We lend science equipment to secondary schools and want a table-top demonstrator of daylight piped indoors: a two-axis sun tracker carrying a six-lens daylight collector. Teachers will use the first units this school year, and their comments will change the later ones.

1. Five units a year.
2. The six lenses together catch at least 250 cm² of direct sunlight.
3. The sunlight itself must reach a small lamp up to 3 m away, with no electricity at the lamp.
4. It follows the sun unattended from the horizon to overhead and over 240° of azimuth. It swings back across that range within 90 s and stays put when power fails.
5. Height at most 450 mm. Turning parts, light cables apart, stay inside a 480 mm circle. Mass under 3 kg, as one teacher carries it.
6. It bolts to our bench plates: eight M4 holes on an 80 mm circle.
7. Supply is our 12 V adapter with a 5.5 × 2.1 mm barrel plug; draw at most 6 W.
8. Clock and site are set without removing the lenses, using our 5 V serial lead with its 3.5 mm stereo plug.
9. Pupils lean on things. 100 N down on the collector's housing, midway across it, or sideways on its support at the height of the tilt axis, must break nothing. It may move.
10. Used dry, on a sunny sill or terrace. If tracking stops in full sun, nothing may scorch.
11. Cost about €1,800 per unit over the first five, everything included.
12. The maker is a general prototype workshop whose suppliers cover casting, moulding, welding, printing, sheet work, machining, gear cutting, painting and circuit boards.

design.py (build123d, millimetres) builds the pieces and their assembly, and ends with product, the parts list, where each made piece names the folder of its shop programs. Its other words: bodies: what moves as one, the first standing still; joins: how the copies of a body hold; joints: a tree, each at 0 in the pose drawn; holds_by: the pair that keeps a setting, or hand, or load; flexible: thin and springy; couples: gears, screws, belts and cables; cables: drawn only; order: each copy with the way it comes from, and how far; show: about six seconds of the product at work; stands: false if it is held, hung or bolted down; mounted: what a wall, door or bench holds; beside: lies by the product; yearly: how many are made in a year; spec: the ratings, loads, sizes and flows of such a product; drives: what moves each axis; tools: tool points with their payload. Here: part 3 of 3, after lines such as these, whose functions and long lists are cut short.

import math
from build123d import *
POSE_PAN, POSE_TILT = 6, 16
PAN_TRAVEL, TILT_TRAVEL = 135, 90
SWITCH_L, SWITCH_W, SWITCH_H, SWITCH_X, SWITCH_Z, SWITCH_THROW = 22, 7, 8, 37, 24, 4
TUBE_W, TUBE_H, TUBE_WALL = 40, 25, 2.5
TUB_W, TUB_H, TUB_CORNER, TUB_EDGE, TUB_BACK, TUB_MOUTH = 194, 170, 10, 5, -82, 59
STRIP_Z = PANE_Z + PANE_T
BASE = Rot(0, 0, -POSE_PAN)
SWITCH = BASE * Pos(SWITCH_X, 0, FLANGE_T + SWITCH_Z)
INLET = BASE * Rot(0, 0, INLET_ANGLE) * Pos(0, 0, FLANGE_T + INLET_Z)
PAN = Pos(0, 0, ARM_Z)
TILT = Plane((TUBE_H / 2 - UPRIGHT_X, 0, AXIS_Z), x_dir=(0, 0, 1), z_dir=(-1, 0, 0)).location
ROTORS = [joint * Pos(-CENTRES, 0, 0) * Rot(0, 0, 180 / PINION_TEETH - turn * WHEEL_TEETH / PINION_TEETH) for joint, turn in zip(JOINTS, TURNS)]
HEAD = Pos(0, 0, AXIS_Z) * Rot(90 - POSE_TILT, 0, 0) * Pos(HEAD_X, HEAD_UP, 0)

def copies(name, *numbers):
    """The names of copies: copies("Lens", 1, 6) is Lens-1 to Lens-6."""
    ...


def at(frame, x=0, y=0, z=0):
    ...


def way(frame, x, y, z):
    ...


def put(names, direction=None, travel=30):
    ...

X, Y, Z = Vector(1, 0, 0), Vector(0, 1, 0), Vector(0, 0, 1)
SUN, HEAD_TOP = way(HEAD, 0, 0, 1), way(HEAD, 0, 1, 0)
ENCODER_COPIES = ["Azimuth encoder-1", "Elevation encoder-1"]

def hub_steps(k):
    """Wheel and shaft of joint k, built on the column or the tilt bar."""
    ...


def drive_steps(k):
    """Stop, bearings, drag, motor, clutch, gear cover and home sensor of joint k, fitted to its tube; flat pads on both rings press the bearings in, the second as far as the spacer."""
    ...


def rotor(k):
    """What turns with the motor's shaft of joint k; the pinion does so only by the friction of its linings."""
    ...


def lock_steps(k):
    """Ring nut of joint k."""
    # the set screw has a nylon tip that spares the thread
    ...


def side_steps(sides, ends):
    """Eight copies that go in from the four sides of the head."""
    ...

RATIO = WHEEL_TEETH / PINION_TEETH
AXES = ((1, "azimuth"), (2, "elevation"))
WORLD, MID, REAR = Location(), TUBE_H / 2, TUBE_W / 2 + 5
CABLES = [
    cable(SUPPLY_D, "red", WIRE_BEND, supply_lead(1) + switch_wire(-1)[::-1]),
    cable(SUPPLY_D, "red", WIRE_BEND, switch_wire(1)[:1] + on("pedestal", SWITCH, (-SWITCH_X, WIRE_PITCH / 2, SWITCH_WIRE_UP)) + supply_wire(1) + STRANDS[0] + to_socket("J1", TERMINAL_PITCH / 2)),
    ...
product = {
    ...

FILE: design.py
    "bodies": {
        "pedestal": ["Base flange-1", "Column-1"],
        "slider": ["Switch slider-1"],
        "arm": [
            "Lower arm-1", "Upright-1", "Corner block-1", *copies("Corner screw", 1, 2), *copies("Upright screw", 1, 2), *copies("Bearing outer", 1, 4),
            *copies("Gearmotor", 1, 2), *ENCODER_COPIES, *copies("Motor plug", 1, 2), *copies("Motor screw", 1, 8),
            *copies("Home sensor", 1, 2), *copies("Home screw", 1, 4), *copies("Stop screw", 1, 2), *copies("Stop nut", 1, 2),
            "Corner liner-1", *copies("Round grommet", 1, 2), *copies("Oval grommet", 1, 3), "Cable guide-1", *copies("Guide screw", 1, 2), "Cable clamp-1", "Clamp screw-1",
            *copies("Gear cover", 1, 2), *copies("Gear cover screw", 1, 4)],
        **{f"{axis} pinion": rotor(k) for k, axis in AXES},
        "head": [
            "Tilt bar-1", "Hollow shaft-2", "Shaft liner-2", "Wheel-2", *copies("Hub screw", 5, 8), "Hub dowel-2", "Home magnet-2", *copies("Stop pin", 3, 4),
            *copies("Bearing inner", 3, 4), "Bearing spacer-2", "Wave spring-2", "Drag washer-2", "Ring nut-2", "Ring set screw-2", "Shelf-1", *copies("Shelf screw", 1, 2),
            "Tub-1", *copies("Insert", 1, 18), "Tub grommet-1", "Floor plate-1", *copies("Clinch nut", 1, 4), *copies("Floor screw", 1, 4),
            "Wall foil-1", *copies("Wall clip", 1, 2), *copies("Wall screw", 1, 2), *copies("Wall nut", 1, 2), "Service port-1", "Port nut-1",
            *copies("Standoff", 1, 4), "Controller board-1", *copies("Board screw", 1, 2), "Board guard-1", *copies("Guard spacer", 1, 2), *copies("Guard screw", 1, 2),
            "Focal plate-1", *copies("Plate screw", 1, 4), *copies("Sensor post", 1, 4),
            *copies("Fibre holder", 1, 6), *copies("Holder washer", 1, 12), *copies("Holder nut", 1, 12), "Sensor board-1",
            *copies("Shade spacer", 1, 4), "Sensor shade-1", *copies("Diffuser", 1, 4), *copies("Shade screw", 1, 4), "Rim-1", *copies("Short rim screw", 1, 4),
            *copies("Long rim screw", 1, 4), "Gasket-1", *copies("Pane spacer", 1, 12), "Pane-1", "Heat filter-1", *copies("Lens", 1, 6),
            *copies("Rim dowel", 1, 2), *copies("Long strip", 1, 2), *copies("Short strip", 1, 2),
            *copies("Frame screw", 1, 12), "Rear cover-1", *copies("Cover screw", 1, 6), *copies("Gland", 1, 2), *copies("Gland nut", 1, 2)],
    },
    "joins": [
        ["Hub dowel-1", "Column-1", "press"], ["Hub dowel-2", "Tilt bar-1", "press"],
        *[[f"Stop pin-{k}", f"Wheel-{(k + 1) // 2}", "press"] for k in range(1, 5)],
        *[[f"Home magnet-{k}", f"Wheel-{k}", "glue"] for k in (1, 2)],
        ["Corner liner-1", "Corner block-1", "glue"],
        *[[f"Shaft liner-{k}", f"Hollow shaft-{k}", "glue"] for k in (1, 2)],
        # the plugs latch by their friction ribs
        *[[f"Motor plug-{k}", ENCODER_COPIES[k - 1], "press"] for k in (1, 2)],
        # light N7 seats; flanges and ring nut carry the thrust
        *[[name, "Lower arm-1", "press"] for name in copies("Bearing outer", 1, 2)],
        *[[name, "Upright-1", "press"] for name in copies("Bearing outer", 3, 4)],
        # the inserts are knurled and melted in
        *[[name, "Tub-1", "press"] for name in copies("Insert", 1, 18)],
        # nuts and standoffs are self-clinching: the sheet flows into their grooves
        *[[name, "Floor plate-1", "press"] for name in copies("Clinch nut", 1, 4) + copies("Standoff", 1, 4)],
        *[[name, "Focal plate-1", "press"] for name in copies("Sensor post", 1, 4)],
        *[[name, "Rim-1", "press"] for name in copies("Rim dowel", 1, 2)],
        ["Wall foil-1", "Tub-1", "glue"], ["Lamp window-1", "Lamp body-1", "glue"],
        *[[name, "Pane-1", "glue"] for name in copies("Lens", 1, 6) + ["Heat filter-1"]],
        *[[name, "Sensor shade-1", "glue"] for name in copies("Diffuser", 1, 4)],
    ],
    "joints": [
        {"name": "azimuth", "type": "hinge", "on": "pedestal", "moves": "arm", "at": at(PAN), "axis": Z, "range": [-PAN_TRAVEL - POSE_PAN, PAN_TRAVEL - POSE_PAN],
         "holds_by": ["Drag washer-1", "Bearing outer-2"]},
        {"name": "elevation", "type": "hinge", "on": "arm", "moves": "head", "at": at(TILT), "axis": -X, "range": [-POSE_TILT, TILT_TRAVEL - POSE_TILT],
         "holds_by": ["Drag washer-2", "Bearing outer-4"]},
        {"name": "azimuth pinion", "type": "hinge", "on": "arm", "moves": "azimuth pinion", "at": at(ROTORS[0]), "axis": Z},
        {"name": "elevation pinion", "type": "hinge", "on": "arm", "moves": "elevation pinion", "at": at(ROTORS[1]), "axis": -X},
        {"name": "main switch", "type": "slide", "on": "pedestal", "moves": "slider", "at": at(SWITCH, SWITCH_W / 2, 0, SWITCH_H / 2), "axis": way(SWITCH, 0, 1, 0),
         "range": [0, SWITCH_THROW], "holds_by": ["Switch slider-1", "Main switch-1"]},
    ],
    "couples": [
        {"follows": "azimuth pinion", "drive": "azimuth", "ratio": RATIO, "between": ["Pinion-1", "Wheel-1"]},
        {"follows": "elevation pinion", "drive": "elevation", "ratio": -RATIO, "between": ["Pinion-2", "Wheel-2"]},
    ],
    # 1 N m and 1.5 rpm at the gearmotor, through 2:1 at 95 % and less the drag; the peak is where the clutch slips
    # the gearbox holds the head without power; a hand turns it against the clutch, with 3.4 N m, as far as the stops, and the axis is then homed again
    "drives": [{"joint": joint, "by": [f"Gearmotor-{k}", f"Motor shaft-{k}"], "rated": 1.6, "peak": 2.6, "speed": 4.5, "brake": False} for k, joint in AXES],
    "tools": [{"on": "Pane-1", "at": at(HEAD, 0, 0, STRIP_Z), "payload_kg": 0.2}],
    "cables": CABLES,
    "order": [
        {"group": "pedestal", "steps": [
            put("Column-1"), put("Cord bush-1", way(INLET, 1, 0, 0)), put("Cord bush-2", way(BASE, 1, 0, 0)), put("Base flange-1", -Z), put(copies("Foot screw", 1, 4), -Z),
            {"group": "switch", "steps": [put("Switch bracket-1"), put(["Main switch-1", "Switch slider-1"], Z), put(copies("Switch screw", 1, 2), -Z)]},
            put("@switch", way(BASE, 1, 0, 0)), put(copies("Bracket screw", 1, 2), way(BASE, 1, 0, 0))]},
        put("@pedestal"),
        *hub_steps(1),
        {"group": "lower arm", "steps": [
            put("Lower arm-1"), put("Round grommet-1", Z), put("Round grommet-2", -Y), put(copies("Oval grommet", 1, 2), Y), *drive_steps(1),
            put("Corner block-1", Z), put("Corner liner-1", Z, 40), put(copies("Corner screw", 1, 2), -Z, 50), put("Cable clamp-1", Y), put("Clamp screw-1", Y)]},
        put("@lower arm", Z, 60),
        *lock_steps(1),
        {"group": "upright", "steps": [put("Upright-1"), put("Oval grommet-3", Y), *drive_steps(2), put("Cable guide-1", X), put(copies("Guide screw", 1, 2), X)]},
        put("@upright", Z, 50),
        put(copies("Upright screw", 1, 2), -X, 20),
        # box and controller are screwed to the shelf on the bench, where all four floor screws lie open
        {"group": "tilt hub", "steps": [
            put("Tilt bar-1"), *hub_steps(2), put("Shelf-1", X), put(copies("Shelf screw", 1, 2), X, 20),
            {"group": "box", "steps": [
                put("Tub-1"), *side_steps(copies("Insert", 1, 4), copies("Insert", 5, 8)), put(copies("Insert", 9, 12), SUN, 120), put(copies("Insert", 13, 18), -SUN),
                put("Wall foil-1", SUN, 130), put("Tub grommet-1", -X, 10),
                put(copies("Wall screw", 1, 2), -X), *[{"put": copies(name, 1, 2), "path": [X * 10, SUN * 90]} for name in ("Wall clip", "Wall nut")],
                {"put": ["Service port-1"], "path": [HEAD_TOP * 10, SUN * 140]}, put("Port nut-1", -HEAD_TOP),
                {"group": "fibre plate", "steps": [
                    put("Focal plate-1"), put(copies("Sensor post", 1, 4), -SUN, 40),
                    put(copies("Fibre holder", 1, 6), SUN), put(copies("Holder washer", 7, 12), SUN), put(copies("Holder nut", 7, 12), SUN),
                    put(copies("Holder washer", 1, 6), -SUN), put(copies("Holder nut", 1, 6), -SUN),
                    put("Sensor board-1", SUN), put(copies("Shade spacer", 1, 4), SUN),
                    {"group": "shade", "steps": [put("Sensor shade-1"), put(copies("Diffuser", 1, 4), -SUN)]},
                    put("@shade", SUN), put(copies("Shade screw", 1, 4), SUN)]},
                put("@fibre plate", SUN, 130), put(copies("Plate screw", 1, 4), SUN, 120)]},
            put("@box", HEAD_TOP, 40),
            {"group": "controller", "steps": [
                put("Floor plate-1"), put(copies("Clinch nut", 1, 4), HEAD_TOP), put(copies("Standoff", 1, 4), -HEAD_TOP),
                put("Controller board-1", HEAD_TOP), put(copies("Board screw", 1, 2), HEAD_TOP),
                put(copies("Guard spacer", 1, 2), HEAD_TOP), put("Board guard-1", HEAD_TOP), put(copies("Guard screw", 1, 2), HEAD_TOP)]},
            {"put": ["@controller"], "path": [HEAD_TOP + SUN * 3, HEAD_TOP * 4.2, SUN * 120]},
            put(copies("Floor screw", 1, 4), -HEAD_TOP, 15)]},
        put("@tilt hub", X, 50),
        *lock_steps(2),
        {"group": "rim", "steps": [put("Rim-1"), put(copies("Rim dowel", 1, 2), SUN)]},
        put("@rim", SUN), *side_steps(copies("Short rim screw", 1, 4), copies("Long rim screw", 1, 4)),
        put("Gasket-1", SUN), put(copies("Pane spacer", 1, 12), SUN),
        {"group": "lens panel", "steps": [put("Pane-1"), put(copies("Lens", 1, 6), SUN), put("Heat filter-1", -SUN)]},
        put("@lens panel", SUN), put(copies("Long strip", 1, 2), SUN), put(copies("Short strip", 1, 2), SUN), put(copies("Frame screw", 1, 12), SUN),
        # with the sun sensor locked on, each holder is now centred on its focus through the hatch
        {"group": "cover", "steps": [put("Rear cover-1"), put(copies("Gland", 1, 2), -SUN), put(copies("Gland nut", 1, 2), SUN)]},
        put("@cover", -SUN), put(copies("Cover screw", 1, 6), -SUN),
        {"group": "lamp", "steps": [put("Lamp body-1"), put(copies("Light outlet", 1, 2), X), put(copies("Outlet nut", 1, 2), -X, 40), put("Lamp window-1", -X)]},
        put("@lamp", Z),
        put("Supply socket-1", Z),
    ],
    "show": [
        {"move": {"azimuth": 70, "elevation": -12}, "seconds": 1.3},
        {"move": {"azimuth": 0, "elevation": 58}, "seconds": 1.8},
        {"move": {"azimuth": -90, "elevation": -12}, "seconds": 1.8},
        {"move": {"azimuth": 0, "elevation": 0}, "seconds": 1.3},
    ],
    # it rests on its flange unscrewed, but a small push would tip it: in service the flange is screwed down
    "stands": False,
    "mounted": ["Base flange-1"],
    "beside": ["Lamp body-1", "Lamp window-1", *copies("Light outlet", 1, 2), *copies("Outlet nut", 1, 2)],
    "spec": {"grams": 2320, "volts": 12, "watts": 6, "mates": [["Base flange-1", "PCD 80"]],
             "loads": [{"on": "Tub-1", "newtons": 100, "way": [0, 0, -1], "at": at(HEAD, 0, TUB_H / 2, 25)}, {"on": "Upright-1", "newtons": 100, "way": [0, 1, 0], "at": at(TILT, 0, -TUBE_W / 2, MID)}],
             "work": [{"drive": f"{axis} pinion", "by": "motor", "out": axis, "travel": travel, "newtons": 900, "rated": 1000} for axis, travel in (("azimuth", 2 * PAN_TRAVEL), ("elevation", TILT_TRAVEL))]},
}
